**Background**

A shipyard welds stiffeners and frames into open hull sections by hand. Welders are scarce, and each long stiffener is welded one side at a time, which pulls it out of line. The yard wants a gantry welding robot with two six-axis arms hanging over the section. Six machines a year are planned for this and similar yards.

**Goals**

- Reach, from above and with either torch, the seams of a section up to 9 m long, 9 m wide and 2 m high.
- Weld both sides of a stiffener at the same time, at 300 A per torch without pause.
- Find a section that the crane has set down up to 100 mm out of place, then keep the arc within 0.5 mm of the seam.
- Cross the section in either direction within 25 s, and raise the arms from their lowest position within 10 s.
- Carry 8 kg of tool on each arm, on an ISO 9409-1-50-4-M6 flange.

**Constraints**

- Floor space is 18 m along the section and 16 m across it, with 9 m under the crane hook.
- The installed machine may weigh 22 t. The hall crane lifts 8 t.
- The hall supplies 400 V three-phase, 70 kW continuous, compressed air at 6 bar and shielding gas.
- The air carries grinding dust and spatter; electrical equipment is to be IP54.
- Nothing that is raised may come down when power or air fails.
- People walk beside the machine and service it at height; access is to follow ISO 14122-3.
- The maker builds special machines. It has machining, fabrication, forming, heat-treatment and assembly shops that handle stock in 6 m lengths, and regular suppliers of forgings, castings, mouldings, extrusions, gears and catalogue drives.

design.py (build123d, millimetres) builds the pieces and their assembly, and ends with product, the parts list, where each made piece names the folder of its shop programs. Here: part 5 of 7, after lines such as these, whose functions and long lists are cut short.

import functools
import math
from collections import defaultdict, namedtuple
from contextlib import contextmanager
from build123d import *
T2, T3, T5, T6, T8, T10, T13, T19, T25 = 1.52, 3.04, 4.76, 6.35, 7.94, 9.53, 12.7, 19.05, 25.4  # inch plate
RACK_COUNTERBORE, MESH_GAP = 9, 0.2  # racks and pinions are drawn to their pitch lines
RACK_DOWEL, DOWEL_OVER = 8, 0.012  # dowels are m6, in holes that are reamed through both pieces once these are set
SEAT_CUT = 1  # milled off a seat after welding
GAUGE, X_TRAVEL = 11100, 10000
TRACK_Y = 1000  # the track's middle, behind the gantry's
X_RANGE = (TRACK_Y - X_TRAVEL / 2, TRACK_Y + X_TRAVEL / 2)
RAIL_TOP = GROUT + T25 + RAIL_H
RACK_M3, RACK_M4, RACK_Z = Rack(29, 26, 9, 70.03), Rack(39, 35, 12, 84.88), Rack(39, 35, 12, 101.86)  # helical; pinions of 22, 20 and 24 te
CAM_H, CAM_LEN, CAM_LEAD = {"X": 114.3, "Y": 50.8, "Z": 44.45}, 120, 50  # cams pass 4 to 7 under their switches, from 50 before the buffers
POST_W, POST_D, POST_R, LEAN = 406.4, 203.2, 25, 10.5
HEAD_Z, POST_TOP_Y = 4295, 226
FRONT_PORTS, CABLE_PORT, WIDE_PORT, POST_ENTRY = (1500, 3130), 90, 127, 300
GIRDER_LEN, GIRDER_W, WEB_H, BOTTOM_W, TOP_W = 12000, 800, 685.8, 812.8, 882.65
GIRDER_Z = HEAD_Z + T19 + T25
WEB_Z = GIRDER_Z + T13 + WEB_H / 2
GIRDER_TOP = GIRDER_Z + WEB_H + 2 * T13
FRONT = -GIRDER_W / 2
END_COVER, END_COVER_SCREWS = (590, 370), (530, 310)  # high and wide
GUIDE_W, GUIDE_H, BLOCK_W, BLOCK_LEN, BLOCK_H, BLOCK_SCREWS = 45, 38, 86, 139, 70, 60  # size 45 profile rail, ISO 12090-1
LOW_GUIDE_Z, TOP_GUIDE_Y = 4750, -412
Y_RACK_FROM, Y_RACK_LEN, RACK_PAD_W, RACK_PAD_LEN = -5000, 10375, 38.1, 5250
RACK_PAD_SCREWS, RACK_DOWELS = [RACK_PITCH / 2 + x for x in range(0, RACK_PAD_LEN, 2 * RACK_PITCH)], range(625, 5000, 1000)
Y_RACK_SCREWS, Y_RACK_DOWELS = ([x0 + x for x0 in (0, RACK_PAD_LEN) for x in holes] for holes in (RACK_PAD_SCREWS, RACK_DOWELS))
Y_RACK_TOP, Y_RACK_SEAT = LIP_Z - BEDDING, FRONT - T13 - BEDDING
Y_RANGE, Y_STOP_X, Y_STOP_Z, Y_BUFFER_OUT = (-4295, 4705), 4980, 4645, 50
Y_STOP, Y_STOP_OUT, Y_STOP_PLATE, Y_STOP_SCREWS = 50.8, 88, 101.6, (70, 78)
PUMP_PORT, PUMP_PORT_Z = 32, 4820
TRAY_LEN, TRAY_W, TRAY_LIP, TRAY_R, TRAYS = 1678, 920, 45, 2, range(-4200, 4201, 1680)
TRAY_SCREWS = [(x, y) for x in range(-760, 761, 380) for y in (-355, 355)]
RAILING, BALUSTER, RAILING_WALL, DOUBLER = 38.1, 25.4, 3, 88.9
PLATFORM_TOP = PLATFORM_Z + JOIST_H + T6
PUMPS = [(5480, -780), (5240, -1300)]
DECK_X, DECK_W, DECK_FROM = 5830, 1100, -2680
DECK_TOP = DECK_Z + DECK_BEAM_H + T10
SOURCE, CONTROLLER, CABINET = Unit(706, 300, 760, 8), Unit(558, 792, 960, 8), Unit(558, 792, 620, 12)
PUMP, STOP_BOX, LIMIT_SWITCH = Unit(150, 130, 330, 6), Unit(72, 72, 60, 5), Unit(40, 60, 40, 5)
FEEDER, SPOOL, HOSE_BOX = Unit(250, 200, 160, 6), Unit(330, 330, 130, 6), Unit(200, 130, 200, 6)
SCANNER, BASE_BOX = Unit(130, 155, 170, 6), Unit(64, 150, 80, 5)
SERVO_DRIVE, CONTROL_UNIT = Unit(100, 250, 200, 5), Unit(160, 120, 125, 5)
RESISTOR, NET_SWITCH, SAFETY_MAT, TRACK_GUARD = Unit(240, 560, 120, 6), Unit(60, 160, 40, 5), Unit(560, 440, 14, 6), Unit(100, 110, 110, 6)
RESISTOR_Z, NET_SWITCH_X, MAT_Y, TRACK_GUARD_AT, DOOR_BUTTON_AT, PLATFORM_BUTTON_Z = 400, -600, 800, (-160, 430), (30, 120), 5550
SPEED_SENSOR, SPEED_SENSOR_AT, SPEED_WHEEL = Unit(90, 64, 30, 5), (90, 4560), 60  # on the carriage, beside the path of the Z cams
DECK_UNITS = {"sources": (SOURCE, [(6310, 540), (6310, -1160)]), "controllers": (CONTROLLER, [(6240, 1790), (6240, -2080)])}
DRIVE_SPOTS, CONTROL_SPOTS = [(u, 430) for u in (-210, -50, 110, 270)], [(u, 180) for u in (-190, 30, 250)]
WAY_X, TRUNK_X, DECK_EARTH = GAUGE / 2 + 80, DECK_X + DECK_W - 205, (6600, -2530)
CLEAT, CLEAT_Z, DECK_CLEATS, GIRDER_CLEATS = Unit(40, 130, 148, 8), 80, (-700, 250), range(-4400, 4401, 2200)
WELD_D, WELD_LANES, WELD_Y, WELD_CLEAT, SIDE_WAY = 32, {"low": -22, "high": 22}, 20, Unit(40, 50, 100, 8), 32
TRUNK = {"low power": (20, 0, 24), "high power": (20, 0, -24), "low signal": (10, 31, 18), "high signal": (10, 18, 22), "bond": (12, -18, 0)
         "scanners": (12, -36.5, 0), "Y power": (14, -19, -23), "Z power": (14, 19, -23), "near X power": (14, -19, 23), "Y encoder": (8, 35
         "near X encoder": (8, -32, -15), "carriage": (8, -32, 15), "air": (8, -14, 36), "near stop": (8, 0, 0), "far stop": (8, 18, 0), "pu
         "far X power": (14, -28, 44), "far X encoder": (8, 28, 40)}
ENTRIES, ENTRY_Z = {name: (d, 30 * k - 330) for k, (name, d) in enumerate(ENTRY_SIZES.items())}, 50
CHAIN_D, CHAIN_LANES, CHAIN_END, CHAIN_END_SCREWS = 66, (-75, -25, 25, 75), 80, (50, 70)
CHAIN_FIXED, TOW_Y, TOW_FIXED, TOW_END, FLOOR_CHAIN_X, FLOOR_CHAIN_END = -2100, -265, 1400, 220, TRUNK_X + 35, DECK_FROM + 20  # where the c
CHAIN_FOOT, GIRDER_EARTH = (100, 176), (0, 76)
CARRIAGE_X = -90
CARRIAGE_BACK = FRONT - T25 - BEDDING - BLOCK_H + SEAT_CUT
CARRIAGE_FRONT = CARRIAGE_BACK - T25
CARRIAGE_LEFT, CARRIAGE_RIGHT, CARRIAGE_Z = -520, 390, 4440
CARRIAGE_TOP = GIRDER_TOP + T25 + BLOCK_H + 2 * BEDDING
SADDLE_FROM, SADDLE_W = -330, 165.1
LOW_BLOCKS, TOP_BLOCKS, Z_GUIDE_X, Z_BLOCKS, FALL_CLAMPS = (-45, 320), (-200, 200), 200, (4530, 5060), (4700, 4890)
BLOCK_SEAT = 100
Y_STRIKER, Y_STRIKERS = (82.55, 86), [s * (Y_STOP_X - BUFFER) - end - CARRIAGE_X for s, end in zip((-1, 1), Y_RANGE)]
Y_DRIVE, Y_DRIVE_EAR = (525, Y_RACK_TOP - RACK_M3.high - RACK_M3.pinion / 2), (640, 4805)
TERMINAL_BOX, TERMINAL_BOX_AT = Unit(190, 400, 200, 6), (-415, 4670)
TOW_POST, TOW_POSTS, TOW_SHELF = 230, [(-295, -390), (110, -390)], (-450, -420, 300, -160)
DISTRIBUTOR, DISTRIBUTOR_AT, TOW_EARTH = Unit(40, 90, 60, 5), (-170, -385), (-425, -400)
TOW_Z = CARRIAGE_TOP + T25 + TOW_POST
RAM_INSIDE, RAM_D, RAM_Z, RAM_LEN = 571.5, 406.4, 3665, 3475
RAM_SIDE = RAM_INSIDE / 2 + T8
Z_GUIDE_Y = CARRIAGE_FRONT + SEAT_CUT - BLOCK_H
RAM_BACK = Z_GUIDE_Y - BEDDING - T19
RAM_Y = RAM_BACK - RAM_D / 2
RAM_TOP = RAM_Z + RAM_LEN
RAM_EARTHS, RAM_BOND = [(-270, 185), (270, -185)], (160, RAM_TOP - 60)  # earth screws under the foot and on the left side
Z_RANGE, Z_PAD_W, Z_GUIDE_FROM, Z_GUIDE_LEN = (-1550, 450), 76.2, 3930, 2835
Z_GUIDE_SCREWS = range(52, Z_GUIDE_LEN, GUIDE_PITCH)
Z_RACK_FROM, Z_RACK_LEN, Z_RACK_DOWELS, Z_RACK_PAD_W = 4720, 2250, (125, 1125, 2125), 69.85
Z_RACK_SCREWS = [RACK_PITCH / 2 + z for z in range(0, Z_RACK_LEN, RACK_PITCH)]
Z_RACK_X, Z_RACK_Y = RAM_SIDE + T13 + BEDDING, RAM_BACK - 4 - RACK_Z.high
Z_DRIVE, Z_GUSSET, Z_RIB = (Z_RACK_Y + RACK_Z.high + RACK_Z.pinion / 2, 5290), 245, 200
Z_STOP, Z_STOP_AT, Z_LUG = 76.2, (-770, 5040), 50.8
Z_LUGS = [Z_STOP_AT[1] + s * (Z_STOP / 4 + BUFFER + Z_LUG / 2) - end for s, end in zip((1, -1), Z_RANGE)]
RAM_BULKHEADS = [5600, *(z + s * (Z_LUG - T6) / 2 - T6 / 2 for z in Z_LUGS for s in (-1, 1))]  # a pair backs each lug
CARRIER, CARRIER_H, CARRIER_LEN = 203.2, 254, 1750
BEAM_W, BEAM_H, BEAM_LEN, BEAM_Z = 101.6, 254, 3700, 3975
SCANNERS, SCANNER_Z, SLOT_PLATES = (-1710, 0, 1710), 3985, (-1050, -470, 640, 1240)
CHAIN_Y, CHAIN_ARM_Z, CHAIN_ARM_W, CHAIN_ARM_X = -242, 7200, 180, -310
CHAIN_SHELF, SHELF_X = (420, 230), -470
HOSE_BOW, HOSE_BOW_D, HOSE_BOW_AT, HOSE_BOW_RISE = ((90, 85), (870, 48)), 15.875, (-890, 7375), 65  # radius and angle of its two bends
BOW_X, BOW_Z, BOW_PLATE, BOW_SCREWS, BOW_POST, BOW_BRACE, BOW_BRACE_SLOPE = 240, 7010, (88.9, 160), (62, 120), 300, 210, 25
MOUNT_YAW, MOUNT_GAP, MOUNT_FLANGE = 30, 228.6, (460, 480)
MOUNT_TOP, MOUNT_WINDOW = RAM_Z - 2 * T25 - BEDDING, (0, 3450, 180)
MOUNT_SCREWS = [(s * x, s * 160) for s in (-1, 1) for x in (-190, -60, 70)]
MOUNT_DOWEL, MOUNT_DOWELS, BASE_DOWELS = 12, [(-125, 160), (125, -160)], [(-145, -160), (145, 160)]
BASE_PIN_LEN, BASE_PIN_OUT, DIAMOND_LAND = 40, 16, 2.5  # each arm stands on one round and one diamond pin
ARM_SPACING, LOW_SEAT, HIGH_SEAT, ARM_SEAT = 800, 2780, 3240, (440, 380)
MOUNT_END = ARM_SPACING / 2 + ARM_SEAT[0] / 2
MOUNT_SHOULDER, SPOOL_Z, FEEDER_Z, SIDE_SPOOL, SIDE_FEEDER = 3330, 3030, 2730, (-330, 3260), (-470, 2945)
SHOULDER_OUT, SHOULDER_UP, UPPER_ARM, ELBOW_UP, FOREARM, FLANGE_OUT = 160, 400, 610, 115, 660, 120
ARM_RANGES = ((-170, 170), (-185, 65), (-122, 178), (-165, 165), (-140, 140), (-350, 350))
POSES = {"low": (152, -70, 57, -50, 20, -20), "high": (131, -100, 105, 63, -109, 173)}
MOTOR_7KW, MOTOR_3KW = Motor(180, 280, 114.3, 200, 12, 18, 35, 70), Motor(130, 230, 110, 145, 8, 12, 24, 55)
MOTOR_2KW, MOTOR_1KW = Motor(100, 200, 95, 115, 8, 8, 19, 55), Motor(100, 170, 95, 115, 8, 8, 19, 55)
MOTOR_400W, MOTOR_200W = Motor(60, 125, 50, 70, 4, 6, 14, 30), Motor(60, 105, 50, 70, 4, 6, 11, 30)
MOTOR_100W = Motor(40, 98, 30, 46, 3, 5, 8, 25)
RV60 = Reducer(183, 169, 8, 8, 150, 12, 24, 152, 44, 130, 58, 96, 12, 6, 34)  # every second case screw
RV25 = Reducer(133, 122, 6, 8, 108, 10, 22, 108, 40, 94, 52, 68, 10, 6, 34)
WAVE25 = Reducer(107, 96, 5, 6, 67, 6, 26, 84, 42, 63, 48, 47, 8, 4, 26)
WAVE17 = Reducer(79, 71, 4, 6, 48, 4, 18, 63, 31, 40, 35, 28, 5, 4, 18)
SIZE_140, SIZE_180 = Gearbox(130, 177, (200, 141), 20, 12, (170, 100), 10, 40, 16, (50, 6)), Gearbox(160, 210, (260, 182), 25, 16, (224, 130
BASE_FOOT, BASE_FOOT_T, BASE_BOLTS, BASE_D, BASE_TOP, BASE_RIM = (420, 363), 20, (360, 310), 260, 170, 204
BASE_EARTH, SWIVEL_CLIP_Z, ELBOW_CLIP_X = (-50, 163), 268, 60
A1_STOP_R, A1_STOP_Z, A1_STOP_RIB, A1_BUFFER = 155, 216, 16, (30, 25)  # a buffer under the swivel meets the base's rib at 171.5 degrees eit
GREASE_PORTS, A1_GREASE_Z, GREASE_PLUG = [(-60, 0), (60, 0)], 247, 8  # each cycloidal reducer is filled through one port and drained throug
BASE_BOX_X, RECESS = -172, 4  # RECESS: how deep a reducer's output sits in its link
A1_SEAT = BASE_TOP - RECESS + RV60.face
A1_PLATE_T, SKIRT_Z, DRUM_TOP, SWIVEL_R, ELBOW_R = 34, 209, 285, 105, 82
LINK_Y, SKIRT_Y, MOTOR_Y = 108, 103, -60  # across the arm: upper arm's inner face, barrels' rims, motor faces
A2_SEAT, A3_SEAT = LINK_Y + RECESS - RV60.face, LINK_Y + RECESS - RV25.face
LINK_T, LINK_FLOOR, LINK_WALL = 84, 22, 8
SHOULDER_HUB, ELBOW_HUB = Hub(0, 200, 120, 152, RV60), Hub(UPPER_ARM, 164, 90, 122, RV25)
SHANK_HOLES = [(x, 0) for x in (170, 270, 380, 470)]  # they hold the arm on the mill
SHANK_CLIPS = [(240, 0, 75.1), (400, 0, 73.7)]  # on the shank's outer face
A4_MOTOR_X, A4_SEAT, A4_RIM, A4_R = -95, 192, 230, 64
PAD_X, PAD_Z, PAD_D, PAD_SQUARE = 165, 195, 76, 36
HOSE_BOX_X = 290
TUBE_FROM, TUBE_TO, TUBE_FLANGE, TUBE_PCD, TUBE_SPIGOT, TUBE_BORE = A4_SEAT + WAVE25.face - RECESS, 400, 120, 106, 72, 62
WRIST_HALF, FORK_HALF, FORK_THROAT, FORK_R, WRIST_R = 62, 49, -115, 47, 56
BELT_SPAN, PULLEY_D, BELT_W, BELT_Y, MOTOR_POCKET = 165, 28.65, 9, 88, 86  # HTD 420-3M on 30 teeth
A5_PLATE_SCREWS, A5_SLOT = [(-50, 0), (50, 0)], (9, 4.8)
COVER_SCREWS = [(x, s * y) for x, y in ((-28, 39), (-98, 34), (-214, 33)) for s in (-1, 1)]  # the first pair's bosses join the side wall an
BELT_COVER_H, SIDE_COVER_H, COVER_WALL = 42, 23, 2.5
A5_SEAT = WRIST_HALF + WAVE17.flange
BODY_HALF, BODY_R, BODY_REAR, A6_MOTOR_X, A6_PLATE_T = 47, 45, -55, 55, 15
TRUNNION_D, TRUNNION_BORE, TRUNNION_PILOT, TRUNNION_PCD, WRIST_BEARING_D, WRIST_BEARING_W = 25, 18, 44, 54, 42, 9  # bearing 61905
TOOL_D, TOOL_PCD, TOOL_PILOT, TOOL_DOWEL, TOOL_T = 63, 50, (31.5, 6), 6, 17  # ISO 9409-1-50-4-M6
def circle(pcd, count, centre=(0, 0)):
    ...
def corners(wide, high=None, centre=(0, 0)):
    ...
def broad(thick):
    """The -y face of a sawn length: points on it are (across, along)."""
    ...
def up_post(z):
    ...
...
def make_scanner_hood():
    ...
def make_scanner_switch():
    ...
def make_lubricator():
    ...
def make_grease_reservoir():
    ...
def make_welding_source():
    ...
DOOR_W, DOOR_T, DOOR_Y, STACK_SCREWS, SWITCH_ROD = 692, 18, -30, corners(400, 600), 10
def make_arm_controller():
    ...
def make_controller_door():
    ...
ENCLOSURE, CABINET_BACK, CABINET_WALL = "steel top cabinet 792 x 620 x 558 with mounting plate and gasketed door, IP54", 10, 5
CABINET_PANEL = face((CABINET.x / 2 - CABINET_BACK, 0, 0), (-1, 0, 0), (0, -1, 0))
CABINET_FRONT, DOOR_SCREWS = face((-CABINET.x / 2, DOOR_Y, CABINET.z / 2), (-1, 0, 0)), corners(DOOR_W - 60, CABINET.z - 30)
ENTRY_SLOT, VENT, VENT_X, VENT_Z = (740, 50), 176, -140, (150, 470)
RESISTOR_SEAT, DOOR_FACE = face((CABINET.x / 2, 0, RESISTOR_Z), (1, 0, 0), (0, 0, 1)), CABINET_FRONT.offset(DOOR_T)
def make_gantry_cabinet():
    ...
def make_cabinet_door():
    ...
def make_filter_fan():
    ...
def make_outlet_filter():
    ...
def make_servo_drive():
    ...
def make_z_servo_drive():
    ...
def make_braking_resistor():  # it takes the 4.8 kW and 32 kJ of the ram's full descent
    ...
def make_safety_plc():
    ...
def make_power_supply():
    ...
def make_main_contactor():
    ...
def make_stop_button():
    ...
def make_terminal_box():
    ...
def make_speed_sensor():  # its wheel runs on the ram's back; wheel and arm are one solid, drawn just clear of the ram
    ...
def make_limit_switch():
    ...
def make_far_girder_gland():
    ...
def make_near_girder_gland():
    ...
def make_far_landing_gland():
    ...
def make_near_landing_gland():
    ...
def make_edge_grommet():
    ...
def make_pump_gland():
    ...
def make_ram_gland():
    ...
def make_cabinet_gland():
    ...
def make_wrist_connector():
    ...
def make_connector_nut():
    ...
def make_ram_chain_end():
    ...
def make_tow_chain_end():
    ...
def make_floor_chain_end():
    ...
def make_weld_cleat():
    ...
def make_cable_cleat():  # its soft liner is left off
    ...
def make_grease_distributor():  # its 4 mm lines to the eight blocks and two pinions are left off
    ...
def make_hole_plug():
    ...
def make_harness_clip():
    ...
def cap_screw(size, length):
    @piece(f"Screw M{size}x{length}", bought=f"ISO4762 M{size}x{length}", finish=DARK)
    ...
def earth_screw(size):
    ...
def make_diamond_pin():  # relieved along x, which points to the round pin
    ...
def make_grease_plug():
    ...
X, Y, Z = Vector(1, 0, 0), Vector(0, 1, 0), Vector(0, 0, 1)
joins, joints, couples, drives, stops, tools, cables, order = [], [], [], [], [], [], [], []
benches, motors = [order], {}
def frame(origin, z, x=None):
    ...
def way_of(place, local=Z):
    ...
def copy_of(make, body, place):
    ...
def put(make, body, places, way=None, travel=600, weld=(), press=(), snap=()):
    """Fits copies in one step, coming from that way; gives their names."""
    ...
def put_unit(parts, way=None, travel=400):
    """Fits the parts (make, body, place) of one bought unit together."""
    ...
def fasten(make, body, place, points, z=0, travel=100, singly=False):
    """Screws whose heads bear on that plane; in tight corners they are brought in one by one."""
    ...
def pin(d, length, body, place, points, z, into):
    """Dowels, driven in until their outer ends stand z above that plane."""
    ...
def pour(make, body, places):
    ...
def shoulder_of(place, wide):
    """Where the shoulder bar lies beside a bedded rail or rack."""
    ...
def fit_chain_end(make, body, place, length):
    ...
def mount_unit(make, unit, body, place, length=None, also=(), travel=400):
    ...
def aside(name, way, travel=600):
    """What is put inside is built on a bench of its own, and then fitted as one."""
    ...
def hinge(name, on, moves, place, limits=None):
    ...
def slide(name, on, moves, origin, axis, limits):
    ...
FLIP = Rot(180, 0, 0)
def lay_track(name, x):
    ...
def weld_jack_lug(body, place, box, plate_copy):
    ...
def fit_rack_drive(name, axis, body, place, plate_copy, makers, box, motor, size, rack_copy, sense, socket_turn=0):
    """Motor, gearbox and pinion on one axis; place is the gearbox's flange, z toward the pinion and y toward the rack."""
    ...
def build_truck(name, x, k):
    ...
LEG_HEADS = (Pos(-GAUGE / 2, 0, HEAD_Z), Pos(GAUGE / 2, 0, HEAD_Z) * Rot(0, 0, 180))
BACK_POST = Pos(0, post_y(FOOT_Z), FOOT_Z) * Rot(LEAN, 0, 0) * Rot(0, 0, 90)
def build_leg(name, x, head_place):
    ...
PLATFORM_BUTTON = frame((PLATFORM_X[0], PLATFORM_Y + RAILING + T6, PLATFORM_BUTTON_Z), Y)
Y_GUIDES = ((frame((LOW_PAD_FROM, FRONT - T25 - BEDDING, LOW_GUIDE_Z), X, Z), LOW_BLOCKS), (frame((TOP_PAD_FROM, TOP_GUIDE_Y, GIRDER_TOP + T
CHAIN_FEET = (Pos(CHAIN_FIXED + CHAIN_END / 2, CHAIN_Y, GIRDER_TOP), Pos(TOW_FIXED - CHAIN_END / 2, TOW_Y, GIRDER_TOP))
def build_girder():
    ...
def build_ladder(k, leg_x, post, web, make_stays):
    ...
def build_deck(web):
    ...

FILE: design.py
def dress_girder():
    for k, s, makers in ((1, -1, (make_near_girder_gland, make_near_landing_gland)), (2, 1, (make_far_girder_gland, make_far_landing_gland))):
        for make, y in zip(makers, (POST_TOP_Y, WELD_Y)):
            put(make, "gantry", Pos(s * WAY_X, y, GIRDER_TOP), Z, 1200, snap=[f"Girder top-{k}"])
        for y in (-POST_TOP_Y, POST_TOP_Y):  # brought in through the girder's end
            grommet = copy_of(make_edge_grommet, "gantry", Pos(s * WAY_X, y, GIRDER_Z + T13))
            benches[-1].append({"put": [grommet], "path": [[0, 0, WEB_H / 2], [0, -y, 0], [s * 900, 0, 0]]})
            joins.append([grommet, f"Girder bottom-{k}", "snap"])
        end = frame((s * GIRDER_LEN / 2, 0, WEB_Z), X * s, Z)
        put(make_end_cover, "gantry", end, X * s)
        fasten(cap_screw(8, 16), "gantry", end, corners(*END_COVER_SCREWS), T3)
    put(make_pump_gland, "gantry", frame((WAY_X, FRONT, PUMP_PORT_Z), -Y), -Y, 100, snap=["Front web-2"])
    for x in GIRDER_CLEATS:
        mount_unit(make_cable_cleat, CLEAT, "gantry", Pos(x, POST_TOP_Y, GIRDER_TOP + T10), 12)
        if x > CHAIN_FIXED:
            mount_unit(make_weld_cleat, WELD_CLEAT, "gantry", Pos(x, WELD_Y, GIRDER_TOP + T10), 12)
    fasten(earth_screw(6), "gantry", CHAIN_FEET[1], [GIRDER_EARTH], T10)
    for make, foot in zip((make_ram_chain_end, make_tow_chain_end), CHAIN_FEET):
        fit_chain_end(make, "gantry", foot * Pos(0, 0, T10), 12)
    for place, blocks in Y_GUIDES:
        spots, seats = [CARRIAGE_X + x - place.position.X for x in blocks], place * frame((0, GUIDE_SEAT, 0), Y, Z)
        covered = [z for z in Y_GUIDE_SCREWS if any(abs(z - spot) < BLOCK_LEN / 2 + 20 for spot in spots)]
        pour(make_y_guide_bedding, "gantry", [place])
        _, *riders = put_unit([(make_y_guide_rail, "gantry", place), *[(make_y_guide_block, "carriage", place * Pos(0, 0, z)) for z in spots]], way_of(place, Y))
        fasten(cap_screw(12, 40), "gantry", seats, [(z, 0) for z in Y_GUIDE_SCREWS if z not in covered])
        fasten(cap_screw(12, 40), "gantry", seats, [(z, 0) for z in covered])
        benches[-1][-1]["aside"] = {rider: [(spots[1] - spots[0]) / 2, 0, 0] for rider in riders}  # the blocks are rolled off the holes that they cover
    pour(make_y_rack_bedding, "gantry", [frame((Y_RACK_FROM, Y_RACK_SEAT, Y_RACK_TOP - RACK_M3.high / 2), X, Z)])
    put(make_y_rack, "gantry", frame((Y_RACK_FROM, Y_RACK_SEAT, Y_RACK_TOP), X, -Y), -Y)
    row = frame((Y_RACK_FROM, Y_RACK_SEAT, Y_RACK_TOP - RACK_M3.hole), -Y)
    fasten(cap_screw(8, 35), "gantry", row, [(x, 0) for x in Y_RACK_SCREWS], RACK_M3.wide - RACK_COUNTERBORE)
    for k, (s, end) in enumerate(zip((-1, 1), Y_RANGE)):
        pin(RACK_DOWEL, 40, "gantry", row, [(k * RACK_PAD_LEN + x, 0) for x in RACK_DOWELS], RACK_M3.wide - 4, [f"Y rack pad-{k + 1}"])
        stop = frame((s * (Y_STOP_X + Y_STOP / 2), FRONT, Y_STOP_Z), -Y)
        with aside(f"Y stop {k + 1}", -Y, 200):
            sole = put(make_y_stop_plate, "gantry", stop)
            put(make_y_stop, "gantry", stop * Pos(0, 0, T10) * Rot(0, 0, -90 * s), -Y, weld=sole)
        fasten(cap_screw(10, 20), "gantry", stop, corners(*Y_STOP_SCREWS), T10)
        pad, = put(make_buffer, "gantry", frame((s * Y_STOP_X, FRONT - Y_BUFFER_OUT, Y_STOP_Z), X * -s), X * -s, 100)
        stops.append({"joint": "Y", "at": end, "between": [f"Y striker-{k + 1}", pad]})
    mount_unit(make_stop_button, STOP_BOX, "gantry", PLATFORM_BUTTON, travel=200)
    put(make_drip_tray, "gantry", [Pos(x, 0, GIRDER_Z - T2) for x in TRAYS], -Z)
    fasten(cap_screw(6, 12), "gantry", Pos(0, 0, GIRDER_Z - T2) * FLIP, [(x0 + x, y) for x0 in TRAYS for x, y in TRAY_SCREWS])
    for spot in PUMPS:
        mount_unit(make_lubricator, PUMP, "gantry", Pos(*spot, PLATFORM_TOP), 10, [(make_grease_reservoir, Pos())])


SLIDE = Pos(CARRIAGE_X, 0, 0)
MOUNT = SLIDE * Pos(0, RAM_Y, 0) * Rot(0, 0, MOUNT_YAW)
SHELF_Z = CHAIN_ARM_Z + chain_arm_path()[-1][1] + T10 / 2
Y_DRIVE_PLACE, Z_DRIVE_PLACE = SLIDE * frame((Y_DRIVE[0], CARRIAGE_FRONT, Y_DRIVE[1]), Y, -X), SLIDE * frame((CARRIAGE_RIGHT + T25, *Z_DRIVE), -X, -Z)


def build_carriage():
    wall = SLIDE * frame((0, CARRIAGE_BACK, 0), -Y)
    with aside("carriage", -Y):
        main = put(make_carriage_plate, "carriage", wall)
        saddle = put(make_carriage_saddle, "carriage", SLIDE * frame((SADDLE_FROM, SADDLE_Y, CARRIAGE_TOP + T25 / 2), X), Z, weld=main)
        cheek = put(make_z_drive_plate, "carriage", SLIDE * frame((CARRIAGE_RIGHT, 0, 0), X), X, weld=main + saddle)
        put(make_z_drive_gusset, "carriage", SLIDE * frame((CARRIAGE_RIGHT, CARRIAGE_BACK + 8, CARRIAGE_TOP + T25), Y, -X), Z, weld=saddle + cheek)
        put(make_z_drive_rib, "carriage", SLIDE * frame((CARRIAGE_RIGHT + T25, CARRIAGE_FRONT, CARRIAGE_TOP - 8), -Z), X, weld=main + cheek)
        weld_jack_lug("carriage", Y_DRIVE_PLACE, SIZE_140, main)
        weld_jack_lug("carriage", Z_DRIVE_PLACE, SIZE_180, cheek)
        posts = put(make_tow_post, "carriage", [SLIDE * Pos(*spot, CARRIAGE_TOP + T25) for spot in TOW_POSTS], Z, weld=saddle)
        put(make_tow_shelf, "carriage", SLIDE * Pos(0, 0, TOW_Z), Z, weld=posts)
        put(make_y_striker, "carriage", [SLIDE * frame((x - s * T19 / 2, CARRIAGE_BACK, Y_STOP_Z), Y) for s, x in zip((-1, 1), Y_STRIKERS)], Y, weld=main)
        put(make_z_guide_block, "carriage", [SLIDE * Pos(x, Z_GUIDE_Y, z) for x, z in Z_BLOCK_SPOTS], -Y)
        put(make_fall_clamp, "carriage", [SLIDE * Pos(x, Z_GUIDE_Y, z) for x, z in Z_CLAMPS], -Y)
        heads = [(x, z, SEAT_CUT * (abs(z - LOW_GUIDE_Z) < BLOCK_SEAT / 2)) for spot in [*Z_BLOCK_SPOTS, *Z_CLAMPS] for x, z in corners(BLOCK_SCREWS, centre=spot)]
        put(cap_screw(10, 40), "carriage", [wall * Pos(head) * FLIP for head in heads], Y, 100)
        mount_unit(make_limit_switch, LIMIT_SWITCH, "carriage", wall * Pos(*Y_SWITCH) * FLIP * Rot(0, 0, 90), 12)
        mount_unit(make_limit_switch, LIMIT_SWITCH, "carriage", wall * Pos(*Z_SWITCH, T25), 12)
        mount_unit(make_speed_sensor, SPEED_SENSOR, "carriage", wall * Pos(*SPEED_SENSOR_AT, T25), 12)
        mount_unit(make_terminal_box, TERMINAL_BOX, "carriage", wall * Pos(*TERMINAL_BOX_AT, T25), 16)
    fasten(cap_screw(10, 40), "carriage", wall, [p for spot in Y_BLOCK_SPOTS for p in corners(BLOCK_SCREWS, centre=spot)], T25)
    pour(make_saddle_bedding, "carriage", [SLIDE * frame((x - BLOCK_LEN / 2, TOP_GUIDE_Y, CARRIAGE_TOP), X) for x in TOP_BLOCKS])
    fasten(cap_screw(10, 40), "carriage", SLIDE, SADDLE_SCREWS, CARRIAGE_TOP + T25, singly=True)
    mount_unit(make_grease_distributor, DISTRIBUTOR, "carriage", SLIDE * Pos(*DISTRIBUTOR_AT, TOW_Z + T6) * Rot(0, 0, 90))
    fasten(earth_screw(6), "carriage", SLIDE, [TOW_EARTH], TOW_Z + T6)
    fit_chain_end(make_tow_chain_end, "carriage", SLIDE * Pos(TOW_END - CHAIN_END / 2, TOW_Y, TOW_Z + T6), 10)


def build_ram():
    ram, front, (stop_y, stop_z) = SLIDE * Pos(0, RAM_Y, 0), RAM_Y - RAM_D / 2, Z_STOP_AT
    with aside("ram", Z, 2500):
        back = put(make_ram_back, "ram", ram * Pos(0, (RAM_D - T8) / 2, RAM_Z))
        walls = put(make_ram_bulkhead, "ram", [ram * Pos(0, 0, z) for z in RAM_BULKHEADS], -Y, weld=back)
        left, right = (put(make, "ram", ram * Pos(s * (RAM_SIDE - T8 / 2), 0, RAM_Z), X * s, weld=back + walls) for s, make in ((-1, make_ram_left_side), (1, make_ram_right_side)))
        lid = put(make_ram_front, "ram", ram * Pos(0, (T8 - RAM_D) / 2, RAM_Z), -Y, weld=left + right)
        put(make_ram_foot, "ram", ram * Pos(0, 0, RAM_Z - T25), -Z, weld=back + left + right + lid)
        put(make_ram_cap, "ram", ram * Pos(0, 0, RAM_TOP), Z, weld=back + left + right + lid)
        put(make_ram_strap, "ram", SLIDE * Pos(0, front - T6 / 2, RAM_Z + CARRIER_H + 20), -Y, weld=lid)
        put(make_z_guide_pad, "ram", [SLIDE * Pos(s * Z_GUIDE_X, RAM_BACK + T19 / 2, Z_GUIDE_FROM) for s in (-1, 1)], Y, weld=back)
        lugs = put(make_z_lug, "ram", [SLIDE * frame((RAM_SIDE, stop_y, z), X) for z in Z_LUGS], X, weld=right)
        put(make_z_cam, "ram", [SLIDE * frame((Z_SWITCH[0], RAM_BACK + CAM_H["Z"] / 2, Z_SWITCH[1] - end - s * CAM_LEAD), Z * s) for s, end in zip((1, -1), Z_RANGE)], Y, weld=back)
        rack_bed = SLIDE * frame((Z_RACK_X, Z_RACK_Y + RACK_Z.high / 2, Z_RACK_FROM + Z_RACK_LEN), -Z, Y)
        rack_pad = put(make_z_rack_pad, "ram", SLIDE * frame((RAM_SIDE + T13 / 2, RAM_BACK - Z_RACK_PAD_W / 2, Z_RACK_FROM), Z, Y), X, weld=right)
        put(make_z_rack_shoulder, "ram", shoulder_of(rack_bed, RACK_Z.high), X, weld=rack_pad)
        carrier = put(make_beam_carrier, "ram", SLIDE * frame((-CARRIER_LEN / 2, front - CARRIER / 2, RAM_Z + CARRIER_H / 2), X), -Y, weld=lid)
        beam_y = front - CARRIER - BEAM_W / 2
        beam = put(make_scanner_beam, "ram", SLIDE * frame((-BEAM_LEN / 2, beam_y, BEAM_Z), X, -Z), -Y, weld=carrier)
        for s in (-1, 1):
            put(make_beam_cap, "ram", SLIDE * frame((s * BEAM_LEN / 2, beam_y, BEAM_Z), X * s), X * s, weld=beam)
        put(make_slot_plate, "ram", [SLIDE * frame((x, beam_y - BEAM_W / 2, BEAM_Z), -Y) for x in SLOT_PLATES], -Y, weld=beam)
        rails = [SLIDE * Pos(s * Z_GUIDE_X, Z_GUIDE_Y, Z_GUIDE_FROM) for s in (-1, 1)]
        pour(make_z_guide_bedding, "ram", rails)
        put(make_z_guide_rail, "ram", rails, Y)
        fasten(cap_screw(12, 40), "ram", SLIDE * frame((0, Z_GUIDE_Y, Z_GUIDE_FROM), Y, Z), [(z, s * Z_GUIDE_X) for s in (-1, 1) for z in Z_GUIDE_SCREWS], GUIDE_SEAT)
        pour(make_z_rack_bedding, "ram", [rack_bed])
        put(make_z_rack, "ram", SLIDE * Pos(Z_RACK_X, Z_RACK_Y, Z_RACK_FROM), X)
        row = SLIDE * frame((Z_RACK_X, Z_RACK_Y + RACK_Z.hole, Z_RACK_FROM), X)
        fasten(cap_screw(8, 45), "ram", row, [(0, z) for z in Z_RACK_SCREWS], RACK_Z.wide - RACK_COUNTERBORE)
        pin(RACK_DOWEL, 50, "ram", row, [(0, z) for z in Z_RACK_DOWELS], RACK_Z.wide - 4, rack_pad)
    stop = SLIDE * frame((CARRIAGE_RIGHT, stop_y, stop_z), -X)
    with aside("Z stop", -Y):
        put(make_z_stop, "carriage", stop)
        for s, end, lug in zip((-1, 1), Z_RANGE, lugs):
            pad, = put(make_buffer, "carriage", stop * frame((0, s * Z_STOP / 4, Z_STOP - 26), Y * s), Z * -s, 100)
            stops.append({"joint": "Z", "at": end, "between": [lug, pad]})
    fasten(cap_screw(16, 45), "carriage", SLIDE * frame((CARRIAGE_RIGHT, 0, 0), X), Z_STOP_SCREWS, T25)
    sole, upright = SLIDE * frame((BOW_X, front, BOW_Z), -Y), SLIDE * frame((BOW_X, front - T6 - BALUSTER / 2, BOW_Z - BOW_SCREWS[1] / 2), Z, -Y)
    with aside("hose bow", -Y):
        foot = put(make_bow_plate, "ram", sole)
        post = put(make_bow_post, "ram", upright, -Y, weld=foot)
        brace = put(make_bow_brace, "ram", upright * Pos(0, 0, BOW_POST) * Rot(0, -BOW_BRACE_SLOPE, 0) * frame((-20, 0, BALUSTER / 2), X), Z, weld=post)
        put(make_hose_bow, "ram", SLIDE * frame((BOW_X + (BALUSTER + HOSE_BOW_D) / 2, *HOSE_BOW_AT), X) * Rot(0, 0, 90 - HOSE_BOW_RISE), X, weld=brace)
    fasten(cap_screw(8, 16), "ram", sole, corners(*BOW_SCREWS), T6)
    bracket = ram * frame((-RAM_SIDE - T13, 0, 0), X)
    with aside("chain arm", -X):
        foot = put(make_chain_bracket, "ram", bracket)
        arm = put(make_chain_arm, "ram", SLIDE * Pos(CHAIN_ARM_X, front, CHAIN_ARM_Z) * Rot(0, 0, 90), Z, weld=foot)
        put(make_chain_shelf, "ram", SLIDE * Pos(SHELF_X, CHAIN_Y, SHELF_Z), Z, weld=arm)
        put(make_chain_bracket_rib, "ram", ram * frame((-RAM_SIDE - T13, -T10 / 2, CHAIN_ARM_Z), Y, -X), -X, weld=foot + arm)
    fasten(cap_screw(8, 25), "ram", bracket * Rot(0, 180, 0), BRACKET_SCREWS)
    fit_chain_end(make_ram_chain_end, "ram", SLIDE * Pos(SHELF_X + (CHAIN_SHELF[0] - CHAIN_END) / 2, CHAIN_Y, SHELF_Z + T6), 10)
    mount_unit(make_scanner_switch, NET_SWITCH, "ram", SLIDE * frame((NET_SWITCH_X, front - CARRIER / 2, RAM_Z + CARRIER_H), Z, Y))
    fasten(earth_screw(6), "ram", ram * frame((-RAM_SIDE, *RAM_BOND), -X), [(0, 0)])
    fasten(earth_screw(8), "ram", ram * Pos(0, 0, RAM_Z - T25) * FLIP, [(x, -y) for x, y in RAM_EARTHS])
    put(make_ram_gland, "ram", ram * Pos(0, 0, RAM_TOP + T10), Z, 400, snap=["Ram cap-1"])
    for x in SCANNERS:
        mount_unit(make_scanner, SCANNER, "ram", SLIDE * frame((x, beam_y - BEAM_W / 2, SCANNER_Z), -Y, -Z), also=[(make_scanner_hood, frame((SCANNER.x / 2, 0, 102), X))])


def build_mount():
    with aside("mount", -Z):
        sides = put(make_mount_side, "ram", MOUNT * frame((0, MOUNT_GAP / 2 + T13, 0), -Y))
        webs = put(make_mount_web, "ram", [MOUNT * Pos(x, 0, z) * Rot(0, lean, 0) for x, z, lean in ((-530, 3365, 55), (530, 3370, -55), (-170, 2890, 23))], way_of(MOUNT, -Y), weld=sides)
        sides = sides + put(make_mount_side, "ram", MOUNT * frame((0, -MOUNT_GAP / 2, 0), -Y), way_of(MOUNT, -Y), weld=webs)
        put(make_mount_flange, "ram", MOUNT * Pos(0, 0, MOUNT_TOP), Z, weld=sides)
        seats = put(make_arm_seat, "ram", [arm_frames(arm)[0] * Pos(0, 0, SEAT_CUT - T25) for arm in POSES], -Z, weld=sides)
        put(make_mount_face, "ram", MOUNT * frame((-MOUNT_END - T10, 0, 0), X), way_of(MOUNT, -X), weld=sides)
        for arm, arm_seat in zip(POSES, seats):
            base, (x, y) = arm_frames(arm)[0], BASE_DOWELS[1]
            pin(MOUNT_DOWEL, BASE_PIN_LEN, "ram", base, BASE_DOWELS[:1], BASE_PIN_OUT, [arm_seat])
            put(make_diamond_pin, "ram", base * frame((x, y, BASE_PIN_OUT - BASE_PIN_LEN), Z, (-x, -y, 0)), way_of(base), 100, press=[arm_seat])
        pour(make_mount_bedding, "ram", [MOUNT * Pos(0, 0, MOUNT_TOP + T25)])
    under = MOUNT * Pos(0, 0, MOUNT_TOP) * FLIP
    fasten(cap_screw(16, 50), "ram", under, [(x, -y) for x, y in MOUNT_SCREWS], singly=True)
    pin(MOUNT_DOWEL, 50, "ram", under, [(x, -y) for x, y in MOUNT_DOWELS], 0, ["Ram foot-1"])


ARM_TORQUES = ((600, 1500), (600, 1500), (245, 612), (47, 127), (21, 44), (11, 33))  # N m, rated and peak
ARM_SPEEDS = (230, 230, 230, 430, 430, 630)
ARM_LINKS = ("swivel", "upper arm", "elbow", "forearm", "wrist", "flange")
ARM_MOTORS = {1: (make_shoulder_motor, make_shoulder_rotor, MOTOR_2KW, 20), 2: (make_shoulder_motor, make_shoulder_rotor, MOTOR_2KW, 20),
              3: (make_a3_motor, make_a3_rotor, MOTOR_1KW, 20), 4: (make_a4_motor, make_a4_rotor, MOTOR_400W, 12),
              5: (make_a5_motor, make_a5_rotor, MOTOR_200W, 12), 6: (make_a6_motor, make_a6_rotor, MOTOR_100W, 10)}  # with the screws' length


def arm_frames(arm):
    """The base's frame and the frame after each of the six joints."""
    q = POSES[arm]
    base = MOUNT * Rot(0, 0, 180 * (arm == "low")) * Pos(ARM_SPACING / 2, 0, LOW_SEAT if arm == "low" else HIGH_SEAT) * FLIP
    frames = [base]
    for link in (Rot(0, 0, q[0]), Pos(SHOULDER_OUT, 0, SHOULDER_UP) * Rot(0, q[1], 0), Pos(UPPER_ARM, 0, 0) * Rot(0, q[2], 0),
                 Pos(0, 0, ELBOW_UP) * Rot(q[3], 0, 0), Pos(FOREARM, 0, 0) * Rot(0, q[4], 0), Rot(q[5], 0, 0)):
        frames.append(frames[-1] * link)
    return frames

def build_arm(arm):  # motors, reducers, caps and the forearm's flange are bedded in liquid gasket
    base, a1, a2, a3, a4, a5, a6 = arm_frames(arm)
    links = ["ram", *(f"{arm} {link}" for link in ARM_LINKS)]
    _, swivel, upper, elbow, forearm, wrist, flange = links
    link_place, fork = a2 * frame((0, LINK_Y, 0), Y), a4 * frame((FOREARM, 0, 0), Y)
    axes = (a1 * Pos(0, 0, BASE_TOP), link_place, a3 * frame((0, LINK_Y, 0), Y), a4 * frame((A4_RIM, 0, 0), X), fork, a6 * frame((FLANGE_OUT - TOOL_T, 0, 0), X))
    for n, (axis, limits, angle) in enumerate(zip(axes, ARM_RANGES, POSES[arm])):
        hinge(f"{arm} A{n + 1}", links[n], links[n + 1], axis, [end - angle for end in limits])
    rotors, inputs, outputs = {}, {}, {}

    def screw_motor(n, link, place):
        _, _, motor, length = ARM_MOTORS[n]
        fasten(cap_screw(motor.screw, length), link, place * FLIP, circle(motor.pcd, 4), motor.flange)

    def fit_motor(n, link, place, screwed=True):
        make_case, make_rotor, motor, _ = ARM_MOTORS[n]
        case, rotors[n] = put_unit([(make_case, link, place), (make_rotor, f"{arm} A{n} rotor", place)], -way_of(place))
        if screwed:
            screw_motor(n, link, place)
        hinge(f"{arm} A{n} rotor", link, f"{arm} A{n} rotor", place)
        motors[f"{arm} A{n}"] = (link, place, motor)
        rated, peak = ARM_TORQUES[n - 1]
        drives.append({"joint": f"{arm} A{n}", "by": [case, rotors[n]], "rated": rated, "peak": peak, "speed": ARM_SPEEDS[n - 1], "brake": True})

    def fit_reducer(n, link, place, other_link, other_place, fast=None, side=1):
        fast = fast or f"{arm} A{n} rotor"
        parts = zip(ARM_REDUCERS[n], (link, other_link, fast, link), (place, other_place, place, place))
        outputs[n], inputs[n] = put_unit(list(parts), way_of(place) * side)[1:3]
        couples.append({"follows": fast, "drive": f"{arm} A{n}", "ratio": RATIO[n] * (1 if n <= 2 else -1), "between": [inputs[n], outputs[n]], "unit": True})

    def screw_input(n):
        _, place, motor = motors[f"{arm} A{n}"]
        size, length, clamped = CENTRE_SCREW[motor.shaft]
        fasten(cap_screw(size, length), f"{arm} A{n} rotor", place, [(0, 0)], motor.shaft_len + clamped, 200)

    def screw_case(size, link, place, length):
        fasten(cap_screw(size.screw, length), link, place, circle(size.pcd, size.count), size.flange)

    def screw_output(size, link, place, length, travel=200):
        fasten(cap_screw(size.out_screw, length), link, place, circle(size.out_pcd, size.out_count), travel=travel)

    def close_hub(hub, make_cap):
        screw_output(hub.reducer, upper, link_place * Pos(hub.x, 0, LINK_FLOOR), 35)
        put(make_cap, upper, link_place * Pos(hub.x, 0, LINK_T), way_of(link_place), 100)
        fasten(cap_screw(4, 12), upper, link_place * Pos(hub.x, 0, LINK_T), circle((hub.cap + hub.mouth) / 2, 4), CAP_T)

    with aside(f"{arm} arm", -Z, 300):
        put(make_arm_base, "ram", base)
        mount_unit(make_base_connector, BASE_BOX, "ram", base * Pos(BASE_BOX_X, 0, BASE_FOOT_T), 20)
        fasten(earth_screw(8), "ram", base, [BASE_EARTH], BASE_FOOT_T)
        with aside(f"{arm} swivel", way_of(base)):
            put(make_swivel, swivel, a1)
            put(make_harness_clip, swivel, a1 * SWIVEL_CLIP.location, way_of(a1, -X), 100)
            for port in A1_GREASE_PORTS:
                fasten(make_grease_plug, swivel, a1 * port.location, [(0, 0)], -0.5)
            fasten(make_grease_plug, swivel, a1 * across(SHOULDER_OUT, MOTOR_Y, SHOULDER_UP, -1).location, GREASE_PORTS)
            put(make_a1_buffer, swivel, a1 * A1_STOP.location, -way_of(base), 100)
            fasten(cap_screw(16, 45), swivel, a1 * A1_STOP.location, [(0, 0)], A1_BUFFER[1])
            gear = frame((0, 0, A1_SEAT), -Z)
            with aside(f"{arm} A1 drive", -way_of(base)):
                put(make_a1_motor_plate, swivel, a1 * gear * Pos(0, 0, -A1_PLATE_T))
                fit_motor(1, swivel, a1 * gear * Pos(0, 0, -A1_PLATE_T))
                fit_reducer(1, swivel, a1 * gear, "ram", base * gear)
                screw_input(1)
            screw_case(RV60, swivel, a1 * gear, 70)
            gear = a1 * frame((SHOULDER_OUT, A2_SEAT, SHOULDER_UP), Y, -Z)
            fit_reducer(2, swivel, gear, upper, a2 * frame((0, A2_SEAT, 0), Y))
            screw_case(RV60, swivel, gear, 35)
            fit_motor(2, swivel, gear * Pos(0, 0, MOTOR_Y - A2_SEAT))
            screw_input(2)
        screw_output(RV60, "ram", base * frame((0, 0, BASE_TOP - LINK_FLOOR), -Z), 35)
        shank_copy = put(make_upper_arm, upper, link_place, way_of(link_place))
        put(make_harness_clip, upper, [link_place * Pos(spot) for spot in SHANK_CLIPS], way_of(link_place), 100)
        for side in (link_place * Pos(0, 0, LINK_T), link_place * FLIP):
            put(make_hole_plug, upper, [side * Pos(*p) for p in SHANK_HOLES], way_of(side), 100, press=shank_copy)
        close_hub(SHOULDER_HUB, make_shoulder_cap)
        with aside(f"{arm} elbow", -way_of(link_place)):
            put(make_elbow_housing, elbow, a3)
            put(make_harness_clip, elbow, a3 * ELBOW_CLIP.location, way_of(a3, -Y), 100)
            fasten(make_grease_plug, elbow, a3 * across(0, MOTOR_Y, 0, -1).location, GREASE_PORTS)
            gear = a3 * frame((0, A3_SEAT, 0), Y)
            fit_reducer(3, elbow, gear, upper, a2 * frame((UPPER_ARM, A3_SEAT, 0), Y))
            screw_case(RV25, elbow, gear, 35)
            fit_motor(3, elbow, gear * Pos(0, 0, MOTOR_Y - A3_SEAT))
            screw_input(3)
            gear, rear = a3 * along_forearm(A4_SEAT).location, a3 * along_forearm(A4_MOTOR_X).location
            with aside(f"{arm} A4 reducer", way_of(rear)):
                fit_reducer(4, elbow, gear, forearm, a4 * frame((A4_SEAT, 0, 0), X))
                spider = put(make_a4_spider_hub, f"{arm} A4 rotor", a3 * along_forearm(A4_INPUT_END).location, -way_of(rear), 100)
            screw_case(WAVE25, elbow, gear, 35)
            with aside(f"{arm} A4 drive", -way_of(rear)):
                fit_motor(4, elbow, rear, screwed=False)
                coupling = put(make_a4_coupling, f"{arm} A4 rotor", rear, way_of(rear))
                shaft = put(make_a4_shaft, f"{arm} A4 rotor", a3 * along_forearm(A4_SHAFT_FROM).location, way_of(rear))
                jaws = put(make_a4_jaw_hub, f"{arm} A4 rotor", a3 * along_forearm(A4_SHAFT_TO).location, way_of(rear), 100)
            screw_motor(4, elbow, rear)
            put(make_forearm_tube, forearm, a4 * frame((TUBE_FROM, 0, 0), X), way_of(rear))
            screw_output(WAVE25, forearm, a4 * frame((TUBE_FROM + TUBE_FLOOR, 0, 0), X), 25)
        close_hub(ELBOW_HUB, make_elbow_cap)
        with aside(f"{arm} wrist", way_of(a4, X)):
            put(make_wrist_housing, forearm, fork)
            body = put(make_wrist_body, wrist, a5, way_of(a4, X), 200)
            gear, belt_side = frame((0, A5_SEAT, 0), -Y), way_of(fork)
            fit_reducer(5, forearm, a4 * Pos(FOREARM, 0, 0) * gear, wrist, a5 * gear, f"{arm} A5 input", -1)
            fasten(cap_screw(WAVE17.screw, 30), forearm, fork, circle(WAVE17.pcd, WAVE17.count), A5_SEAT)
            screw_output(WAVE17, wrist, a5 * frame((0, BODY_FLOOR, 0), -Y), 20)
            bearing = fork * Pos(0, 0, -BODY_HALF)
            outer, inner = put_unit([(make_wrist_bearing_outer, wrist, bearing), (make_wrist_bearing_inner, forearm, bearing)], -belt_side, 100)
            put(make_wrist_trunnion, forearm, fork * Pos(0, 0, -WRIST_HALF), -belt_side, 100, press=[inner])
            fasten(cap_screw(4, 12), forearm, fork * FLIP, circle(TRUNNION_PCD, 4), WRIST_HALF + TRUNNION_T)
            gear = frame((A6_MOTOR_X + A6_PLATE_T, 0, 0), X)  # the motor's leads leave toward the trunnion
            with aside(f"{arm} A6 drive", way_of(a5, X), 200):
                put(make_a6_motor_plate, wrist, a5 * frame((A6_MOTOR_X, 0, 0), X))
                fit_motor(6, wrist, a5 * gear * Pos(0, 0, -A6_PLATE_T))
                fit_reducer(6, wrist, a5 * gear, flange, a6 * gear)
                screw_input(6)
                put(make_hole_plug, flange, a6 * gear * Pos(0, 0, WAVE17.face + 8), way_of(a6, X), 100, press=[outputs[6]])
            screw_case(WAVE17, wrist, a5 * gear, 40)
            put(make_tool_flange, flange, a6 * frame((FLANGE_OUT - TOOL_T, 0, 0), X), way_of(a6, X), 100)
            screw_output(WAVE17, flange, a6 * frame((FLANGE_OUT - TOOL_T + TOOL_FLOOR, 0, 0), X), 12)
            pocket = fork * Pos(-BELT_SPAN, 0, WRIST_HALF)
            with aside(f"{arm} A5 drive", belt_side, 200):
                put(make_a5_motor_plate, forearm, pocket)
                fit_motor(5, forearm, pocket)
            fasten(cap_screw(4, 12), forearm, pocket, A5_PLATE_SCREWS, T6)
            driving = put(make_motor_pulley, f"{arm} A5 rotor", fork * Pos(-BELT_SPAN, 0, 0), belt_side, 100)
            driven = put(make_wrist_pulley, f"{arm} A5 input", fork, belt_side, 100)
            belt = copy_of(make_wrist_belt, forearm, fork * Pos(-BELT_SPAN / 2, 0, BELT_Y))
            benches[-1].append({"put": [belt], "in_place": "wound"})  # an endless belt, laid over both pulleys with the motor slid in
            for make, side in ((make_belt_cover, fork), (make_cable_cover, fork * FLIP)):
                put(make_cover_seal, forearm, side * Pos(0, 0, WRIST_HALF + SEAL_GROOVE[1] / 2), way_of(side), 100)
                with aside(f"{arm} {make.name.lower()}", way_of(side), 100):
                    put(make, forearm, side * Pos(0, 0, WRIST_HALF))
                    if make is make_cable_cover:
                        lid = side * Pos(WRIST_SOCKET_X, 0, WRIST_HALF + SIDE_COVER_H)
                        put(make_wrist_connector, forearm, lid, way_of(side), 100)
                        fasten(make_connector_nut, forearm, lid * FLIP, [(0, 0)], COVER_WALL)
                fasten(cap_screw(4, 10), forearm, side, COVER_SCREWS, WRIST_HALF + COVER_FLOOR)
        fasten(cap_screw(6, 20), forearm, a4 * frame((TUBE_TO, 0, 0), -X), circle(TUBE_PCD, 4), TUBE_FLANGE_T, 30, singly=True)
    fasten(cap_screw(16, 45), "ram", base * FLIP, corners(*BASE_BOLTS), T25 - SEAT_CUT, singly=True)

    # Couplings and pulleys have slit hubs with a clamp screw, drawn plain
    hubs = ((coupling[0], rotors[4]), (coupling[0], shaft[0]), (jaws[0], shaft[0]), (spider[0], inputs[4]), (driving[0], rotors[5]), (driven[0], inputs[5]))
    joins.extend([hub, gripped, "clamp"] for hub, gripped in hubs)
    joins.append([outer, body[0], "press"])
    hinge(f"{arm} A5 input", forearm, f"{arm} A5 input", fork * Pos(0, 0, A5_SEAT))
    couples.append({"follows": f"{arm} A5 rotor", "drive": f"{arm} A5 input", "between": [driving[0], driven[0]], "belt": belt})

    pad, tool = a3 * Pos(0, 0, PAD_Z), a6 * frame((FLANGE_OUT, 0, 0), X)
    put(make_hose_box_plate, elbow, pad, way_of(pad), 200)
    fasten(cap_screw(6, 16), elbow, pad, corners(PAD_SQUARE, centre=(PAD_X, 0)), T6)
    mount_unit(make_hose_box, HOSE_BOX, elbow, pad * Pos(HOSE_BOX_X, 0, T6), 10)
    mount = put(make_torch_mount, flange, tool, way_of(tool), 200)
    fasten(cap_screw(6, 20), flange, tool, circle(TOOL_PCD, 4), CRASH_FLANGE)
    holder, cheek = tool * HOLDER, tool * broad(CRASH_BLOCK).location
    torch, _ = put_unit([(make_torch_body, flange, holder), (make_torch, flange, tool * NECK)], way_of(holder), 200)
    fasten(cap_screw(6, 20), flange, holder * HOLDER_SCREW.location, [(0, 0)])
    joins.append([mount[0], torch, "clamp"])
    put(make_sensor_bracket, flange, cheek, way_of(cheek), 100)
    fasten(cap_screw(5, 20), flange, cheek, SENSOR_SCREWS, T10)
    mount_unit(make_seam_sensor, SEAM_SENSOR, flange, tool * SENSOR_SEAT, 12, travel=100)
    tools.append({"on": f"Tool flange-{len(tools) + 1}", "at": list(tool.position), "payload_kg": 8})


CABINET_PLACE = Pos(*DECK_UNITS["controllers"][1][1], DECK_TOP + CONTROLLER.z)
PANEL = CABINET_PLACE * CABINET_PANEL.location
DOOR_BUTTON, DRIVE_OF = CABINET_PLACE * DOOR_FACE.location * Pos(*DOOR_BUTTON_AT), dict(zip(("Y", "Z", "near X", "far X"), DRIVE_SPOTS))


def fit_equipment():
    for make, unit, front_z, side in ((make_wire_spool, SPOOL, SPOOL_Z, SIDE_SPOOL), (make_wire_feeder, FEEDER, FEEDER_Z, SIDE_FEEDER)):
        mount_unit(make, unit, "ram", MOUNT * frame((-MOUNT_END - T10, 0, front_z), -X, Z))
        mount_unit(make, unit, "ram", MOUNT * frame((side[0], -MOUNT_GAP / 2 - T13, side[1]), -Y, Z), 16)
    for spot in DECK_UNITS["sources"][1]:
        mount_unit(make_welding_source, SOURCE, "gantry", Pos(*spot, DECK_TOP))
    for spot in DECK_UNITS["controllers"][1]:
        mount_unit(make_arm_controller, CONTROLLER, "gantry", Pos(*spot, DECK_TOP), also=[(make_controller_door, Pos())])
    cabinet = put(make_gantry_cabinet, "gantry", CABINET_PLACE, Z)
    fasten(cap_screw(CABINET.screw, 20), "gantry", CABINET_PLACE, STACK_SCREWS, CABINET_WALL, singly=True)
    for axis, spot in DRIVE_OF.items():
        mount_unit(make_z_servo_drive if axis == "Z" else make_servo_drive, SERVO_DRIVE, "gantry", PANEL * Pos(*spot), 12, travel=600)
    mount_unit(make_braking_resistor, RESISTOR, "gantry", CABINET_PLACE * RESISTOR_SEAT.location)
    for make, spot in zip((make_safety_plc, make_power_supply, make_main_contactor), CONTROL_SPOTS):
        mount_unit(make, CONTROL_UNIT, "gantry", PANEL * Pos(*spot), 12, travel=600)
    for make, s, z in zip((make_filter_fan, make_outlet_filter), (-1, 1), VENT_Z):
        put(make, "gantry", CABINET_PLACE * frame((VENT_X, s * CABINET.y / 2, z), Y * s), Y * s, 200, snap=cabinet)
    put(make_cabinet_gland, "gantry", PANEL * Pos(0, ENTRY_Z, -CABINET_BACK) * FLIP, X, 100, snap=cabinet)
    put(make_cabinet_door, "gantry", CABINET_PLACE, -X)
    fasten(cap_screw(6, 25), "gantry", CABINET_PLACE * CABINET_FRONT.location, DOOR_SCREWS, DOOR_T)
    mount_unit(make_stop_button, STOP_BOX, "gantry", DOOR_BUTTON, 12)
    put(make_floor_chain_end, "track", Pos(FLOOR_CHAIN_X, DECK_FROM + TRACK_Y + CHAIN_END / 2, 0) * Rot(0, 0, 90), X)
    fit_chain_end(make_floor_chain_end, "gantry", Pos(FLOOR_CHAIN_X, FLOOR_CHAIN_END + CHAIN_END / 2, DECK_TOP) * Rot(0, 0, 90), 12)
    fasten(earth_screw(8), "gantry", Pos(), [DECK_EARTH], DECK_TOP)
    for y in DECK_CLEATS:
        mount_unit(make_cable_cleat, CLEAT, "gantry", Pos(TRUNK_X, y, DECK_TOP) * Rot(0, 0, 90), 12)


def build_machine():
    slide("X", "track", "gantry", [GAUGE / 2, 0, RAIL_TOP], Y, X_RANGE)
    slide("Y", "gantry", "carriage", [CARRIAGE_X, CARRIAGE_BACK, LOW_GUIDE_Z], X, Y_RANGE)
    slide("Z", "carriage", "ram", [CARRIAGE_X, Z_GUIDE_Y, LOW_GUIDE_Z], Z, Z_RANGE)
    sides = (("near", -GAUGE / 2), ("far", GAUGE / 2))
    for name, x in sides:
        lay_track(name, x)
    x_motors = [build_truck(name, x, k + 1) for k, (name, x) in enumerate(sides)]
    build_deck("Truck web-2")
    legs = [build_leg(name, x, head) for (name, x), head in zip(sides, LEG_HEADS)]
    back_webs = build_girder()
    for k, make_stays in enumerate(((make_near_low_stay, make_near_high_stay), (make_far_low_stay, make_far_high_stay))):
        build_ladder(k, sides[k][1], legs[k], back_webs[k], make_stays)
    dress_girder()
    build_carriage()
    makers = (make_y_motor, make_y_rotor, make_y_gearbox, make_y_gearbox_input, make_y_gearbox_output, make_y_pinion, make_pinion_washer)
    y_motor = fit_rack_drive("Y", "Y", "carriage", Y_DRIVE_PLACE, ["Carriage plate-1"], makers, SIZE_140, MOTOR_2KW, RACK_M3, "Y rack-1", -1, socket_turn=-90)
    build_ram()
    makers = (make_z_motor, make_z_rotor, make_z_gearbox, make_z_gearbox_input, make_z_gearbox_output, make_z_pinion, make_z_pinion_washer)
    z_motor = fit_rack_drive("Z", "Z", "carriage", Z_DRIVE_PLACE, ["Z drive plate-1"], makers, SIZE_180, MOTOR_7KW, RACK_Z, "Z rack-1", 1)
    drives.extend([*({"joint": "X", "by": motor, "rated": 5300, "peak": 12500, "speed": 500, "brake": True} for motor in x_motors),  # one on each truck, geared electronically
                   {"joint": "Y", "by": y_motor, "rated": 3400, "peak": 10000, "speed": 500, "brake": True},
                   {"joint": "Z", "by": z_motor, "rated": 21000, "peak": 28000, "speed": 300, "brake": True}])
    build_mount()
    for arm in ("high", "low"):
        build_arm(arm)
    fit_equipment()
    lay_cables()


# ================================================================ cables: stations are (body, frame), z along the cable
def way(body, place, *marks):
    """Stations from (point, heading) or (point, heading, the bundle's x)."""
    return [(body, place * frame(*mark)) for mark in marks]


def beside(stations, u, v=0):
    return [(body, place * Pos(u, v)) for body, place in stations]


def cable(d, stations, finish="black rubber"):
    cables.append({"d": d, "finish": finish, "through": [[body, [round(v, 1) for v in place.position], [round(v, 3) for v in way_of(place)]] for body, place in stations]})


def socket(name, kind, lead=45):
    """Straight into a motor's power (0) or encoder (1) socket."""
    body, place, motor = motors[name]
    return way(body, place * Pos(-socket_reach(motor), 0, -SOCKETS[kind] * motor.long), ((-lead, 0, 0), X), ((0, 0, 0), X))


POWER_LEAD, ENCODER_LEAD, EARTH_LEAD = "#c8621c plastic", "#2f7d46 plastic", "#2a5236 plastic"
TRUNK_Z, LAID_Z, WELD_Z = DECK_TOP + CLEAT_Z, GIRDER_TOP + T10 + CLEAT_Z, GIRDER_TOP + T10 + WELD_CLEAT.z / 2
CHAIN_BEND, CHAIN_R, TOW_BEND, FLOOR_CHAIN_BEND = -4500, 285, 3600, DECK_FROM + X_RANGE[0] / 2 - 100
CHAIN_SAG = ((-3780, 5740, 6), (-2660, 6010, 23), (-1650, 6720, 44), (-1080, 7320, 46))  # x, z, slope
TOW_LANES = {"Y power": -42, "Y encoder": -29, "Z power": -16, "Z encoder": -3, "pumps": 8, "far stop": 17, "carriage": 28, "air": 38, "bond": 50}
HOSE_SAG, AIR_LINE = {"low": 400, "high": 550}, "#2f5fb3 plastic"
# Each torch hose is 800 long, for ends that stand up to 480 apart. Its slack lies in a bow, as (point, heading) on the elbow
TORCH_HOSE_BOW = {"low": (((630, 115, 450), (7, 7, -2)), ((710, 170, 360), (3, 0, -10)), ((705, 70, 230), (-1, -9, -3))),
                  "high": (((540, 45, 400), (4, 5, 7)), ((705, 150, 435), (8, 1, -5)), ((775, 110, 315), (-1, -6, -8)))}
SENSOR_LEAD = (0, 15, -15)  # from the hose to the lead that is tied along it


def leave_cabinet(name, spot, unit):
    """From a unit's front terminals (the mains' are the upper ones), through the gland in the back wall, and down behind the controller."""
    u = ENTRIES[name][1]
    back = CABINET_PLACE.position.X + CABINET.x / 2 - CABINET_BACK - TRUNK_X
    terminal, entry = Vector(spot[0] + u / 9, spot[1] + (unit.y / 2 - 22) * (1 if name == "mains" else -1), unit.z), Vector(u, ENTRY_Z, unit.z)
    crest = (terminal + entry) / 2 + Z * (entry - terminal).length / 2
    return way("gantry", PANEL, (terminal, Z), (crest, entry - terminal), (entry, -Z), ((u, ENTRY_Z, -CABINET_BACK - 15), -Z),
               ((u, ENTRY_Z - 220, back), -Y), ((u, ENTRY_Z - 550, back), -Y))


def backward(stations):
    return [(body, place * FLIP) for body, place in stations[::-1]]


def up_far_leg(name, start):
    """Along the deck, into the far back post and up to the girder."""
    entry = (Pos(GAUGE / 2, 0, 0) * BACK_POST * Pos(0, -POST_W / 2, POST_ENTRY)).position
    deck = way("gantry", Pos(), ((TRUNK_X - 250, entry.Y, TRUNK_Z + 20), -X, Z))
    post = way("gantry", Pos(GAUGE / 2, 0, 0) * BACK_POST, ((0, -POST_W / 2 - 40, POST_ENTRY), Y, Z), ((0, 25 - POST_W / 2, POST_ENTRY), Y, Z),
               ((0, 0, POST_ENTRY + 180), Z, -Y), ((0, -PORT_X, up_post(HEAD_Z - 300)), Z, -Y))
    head = way("gantry", Pos(WAY_X, POST_TOP_Y, 0), ((0, 0, HEAD_Z - 20), Z), ((0, 0, GIRDER_Z + 40), Z))
    return start + beside(deck + post + head, *TRUNK[name][1:])


def along_deck(name, *ys):
    return beside(way("gantry", Pos(TRUNK_X, 0, TRUNK_Z), *[((0, y, 0), Y, Z) for y in ys]), *TRUNK[name][1:])


def from_cabinet(name, spot, unit):
    return leave_cabinet(name, spot, unit) + along_deck(name, -1100, 600)


def over_girder(name, *marks):
    """Out of the girder's top and along it, behind the fence."""
    over = way("gantry", Pos(WAY_X, POST_TOP_Y, 0), ((0, 0, GIRDER_TOP - 40), Z), ((0, 0, GIRDER_TOP + 15), Z), ((-150, 0, GIRDER_TOP + 165), -X, Z), ((-750, 0, LAID_Z), -X, Z))
    return beside(over + way("gantry", Pos(), *marks), *TRUNK[name][1:])


def into_near_girder(name, start):
    marks = ((750, LAID_Z, -X, Z), (150, GIRDER_TOP + 165, -X, Z), (0, GIRDER_TOP + 15, -Z, -X), (0, GIRDER_TOP - 40, -Z, -X))
    return up_far_leg(name, start) + over_girder(name, *[((x - WAY_X, POST_TOP_Y, z), heading, side) for x, z, heading, side in marks])


def ram_chain():
    low, shelf = GIRDER_TOP + CHAIN_D / 2, SHELF_Z + T6 + CHAIN_D / 2
    sag = [((x, 0, z), (math.cos(math.radians(a)), 0, math.sin(math.radians(a))), Y) for x, z, a in CHAIN_SAG]
    lane = Pos(0, CHAIN_Y, 0)
    return (way("gantry", lane, ((CHAIN_FIXED, 0, low), -X), ((CHAIN_BEND, 0, low), -X), ((CHAIN_BEND - CHAIN_R, 0, low + CHAIN_R), Z, Y), ((CHAIN_BEND, 0, low + 2 * CHAIN_R), (1, 0, 0.15), Y), sag[0])
            + way("carriage", lane, sag[1]) + way("ram", lane, *sag[2:])
            + way("ram", SLIDE * lane, ((SHELF_X - CHAIN_SHELF[0] / 2 + 40, 0, shelf + 90), X), ((SHELF_X + CHAIN_SHELF[0] / 2 - CHAIN_END, 0, shelf), X)))


def carriage_chain():
    low, high = GIRDER_TOP + CHAIN_D / 2, TOW_Z + T6 + CHAIN_D / 2
    lane = Pos(0, TOW_Y, 0)
    return (way("gantry", lane, ((TOW_FIXED, 0, low), X), ((TOW_BEND, 0, low), X), ((TOW_BEND + (high - low) / 2, 0, (low + high) / 2), Z, Y), ((TOW_BEND, 0, high), -X))
            + way("carriage", SLIDE * lane, ((TOW_SHELF[2], 0, high), -X), ((TOW_END, 0, high), -X)))

def floor_chain():
    low, high = CHAIN_D / 2, DECK_TOP + CHAIN_D / 2
    lane = Pos(FLOOR_CHAIN_X, 0, 0)
    return (way("track", lane, ((0, DECK_FROM + TRACK_Y, low), -Y))
            + way("gantry", lane, ((0, FLOOR_CHAIN_BEND, low), -Y), ((0, FLOOR_CHAIN_BEND - (high - low) / 2, (low + high) / 2), Z), ((0, FLOOR_CHAIN_BEND, high), Y), ((0, FLOOR_CHAIN_END, high), Y)))


def through(chain):
    """The way of a lead in a chain, and on through both its brackets."""
    (first, start), (last, end) = chain[0], chain[-1]
    return [(first, start * Pos(0, 0, -CHAIN_END - 10)), *chain, (last, end * Pos(0, 0, CHAIN_END + 10))]
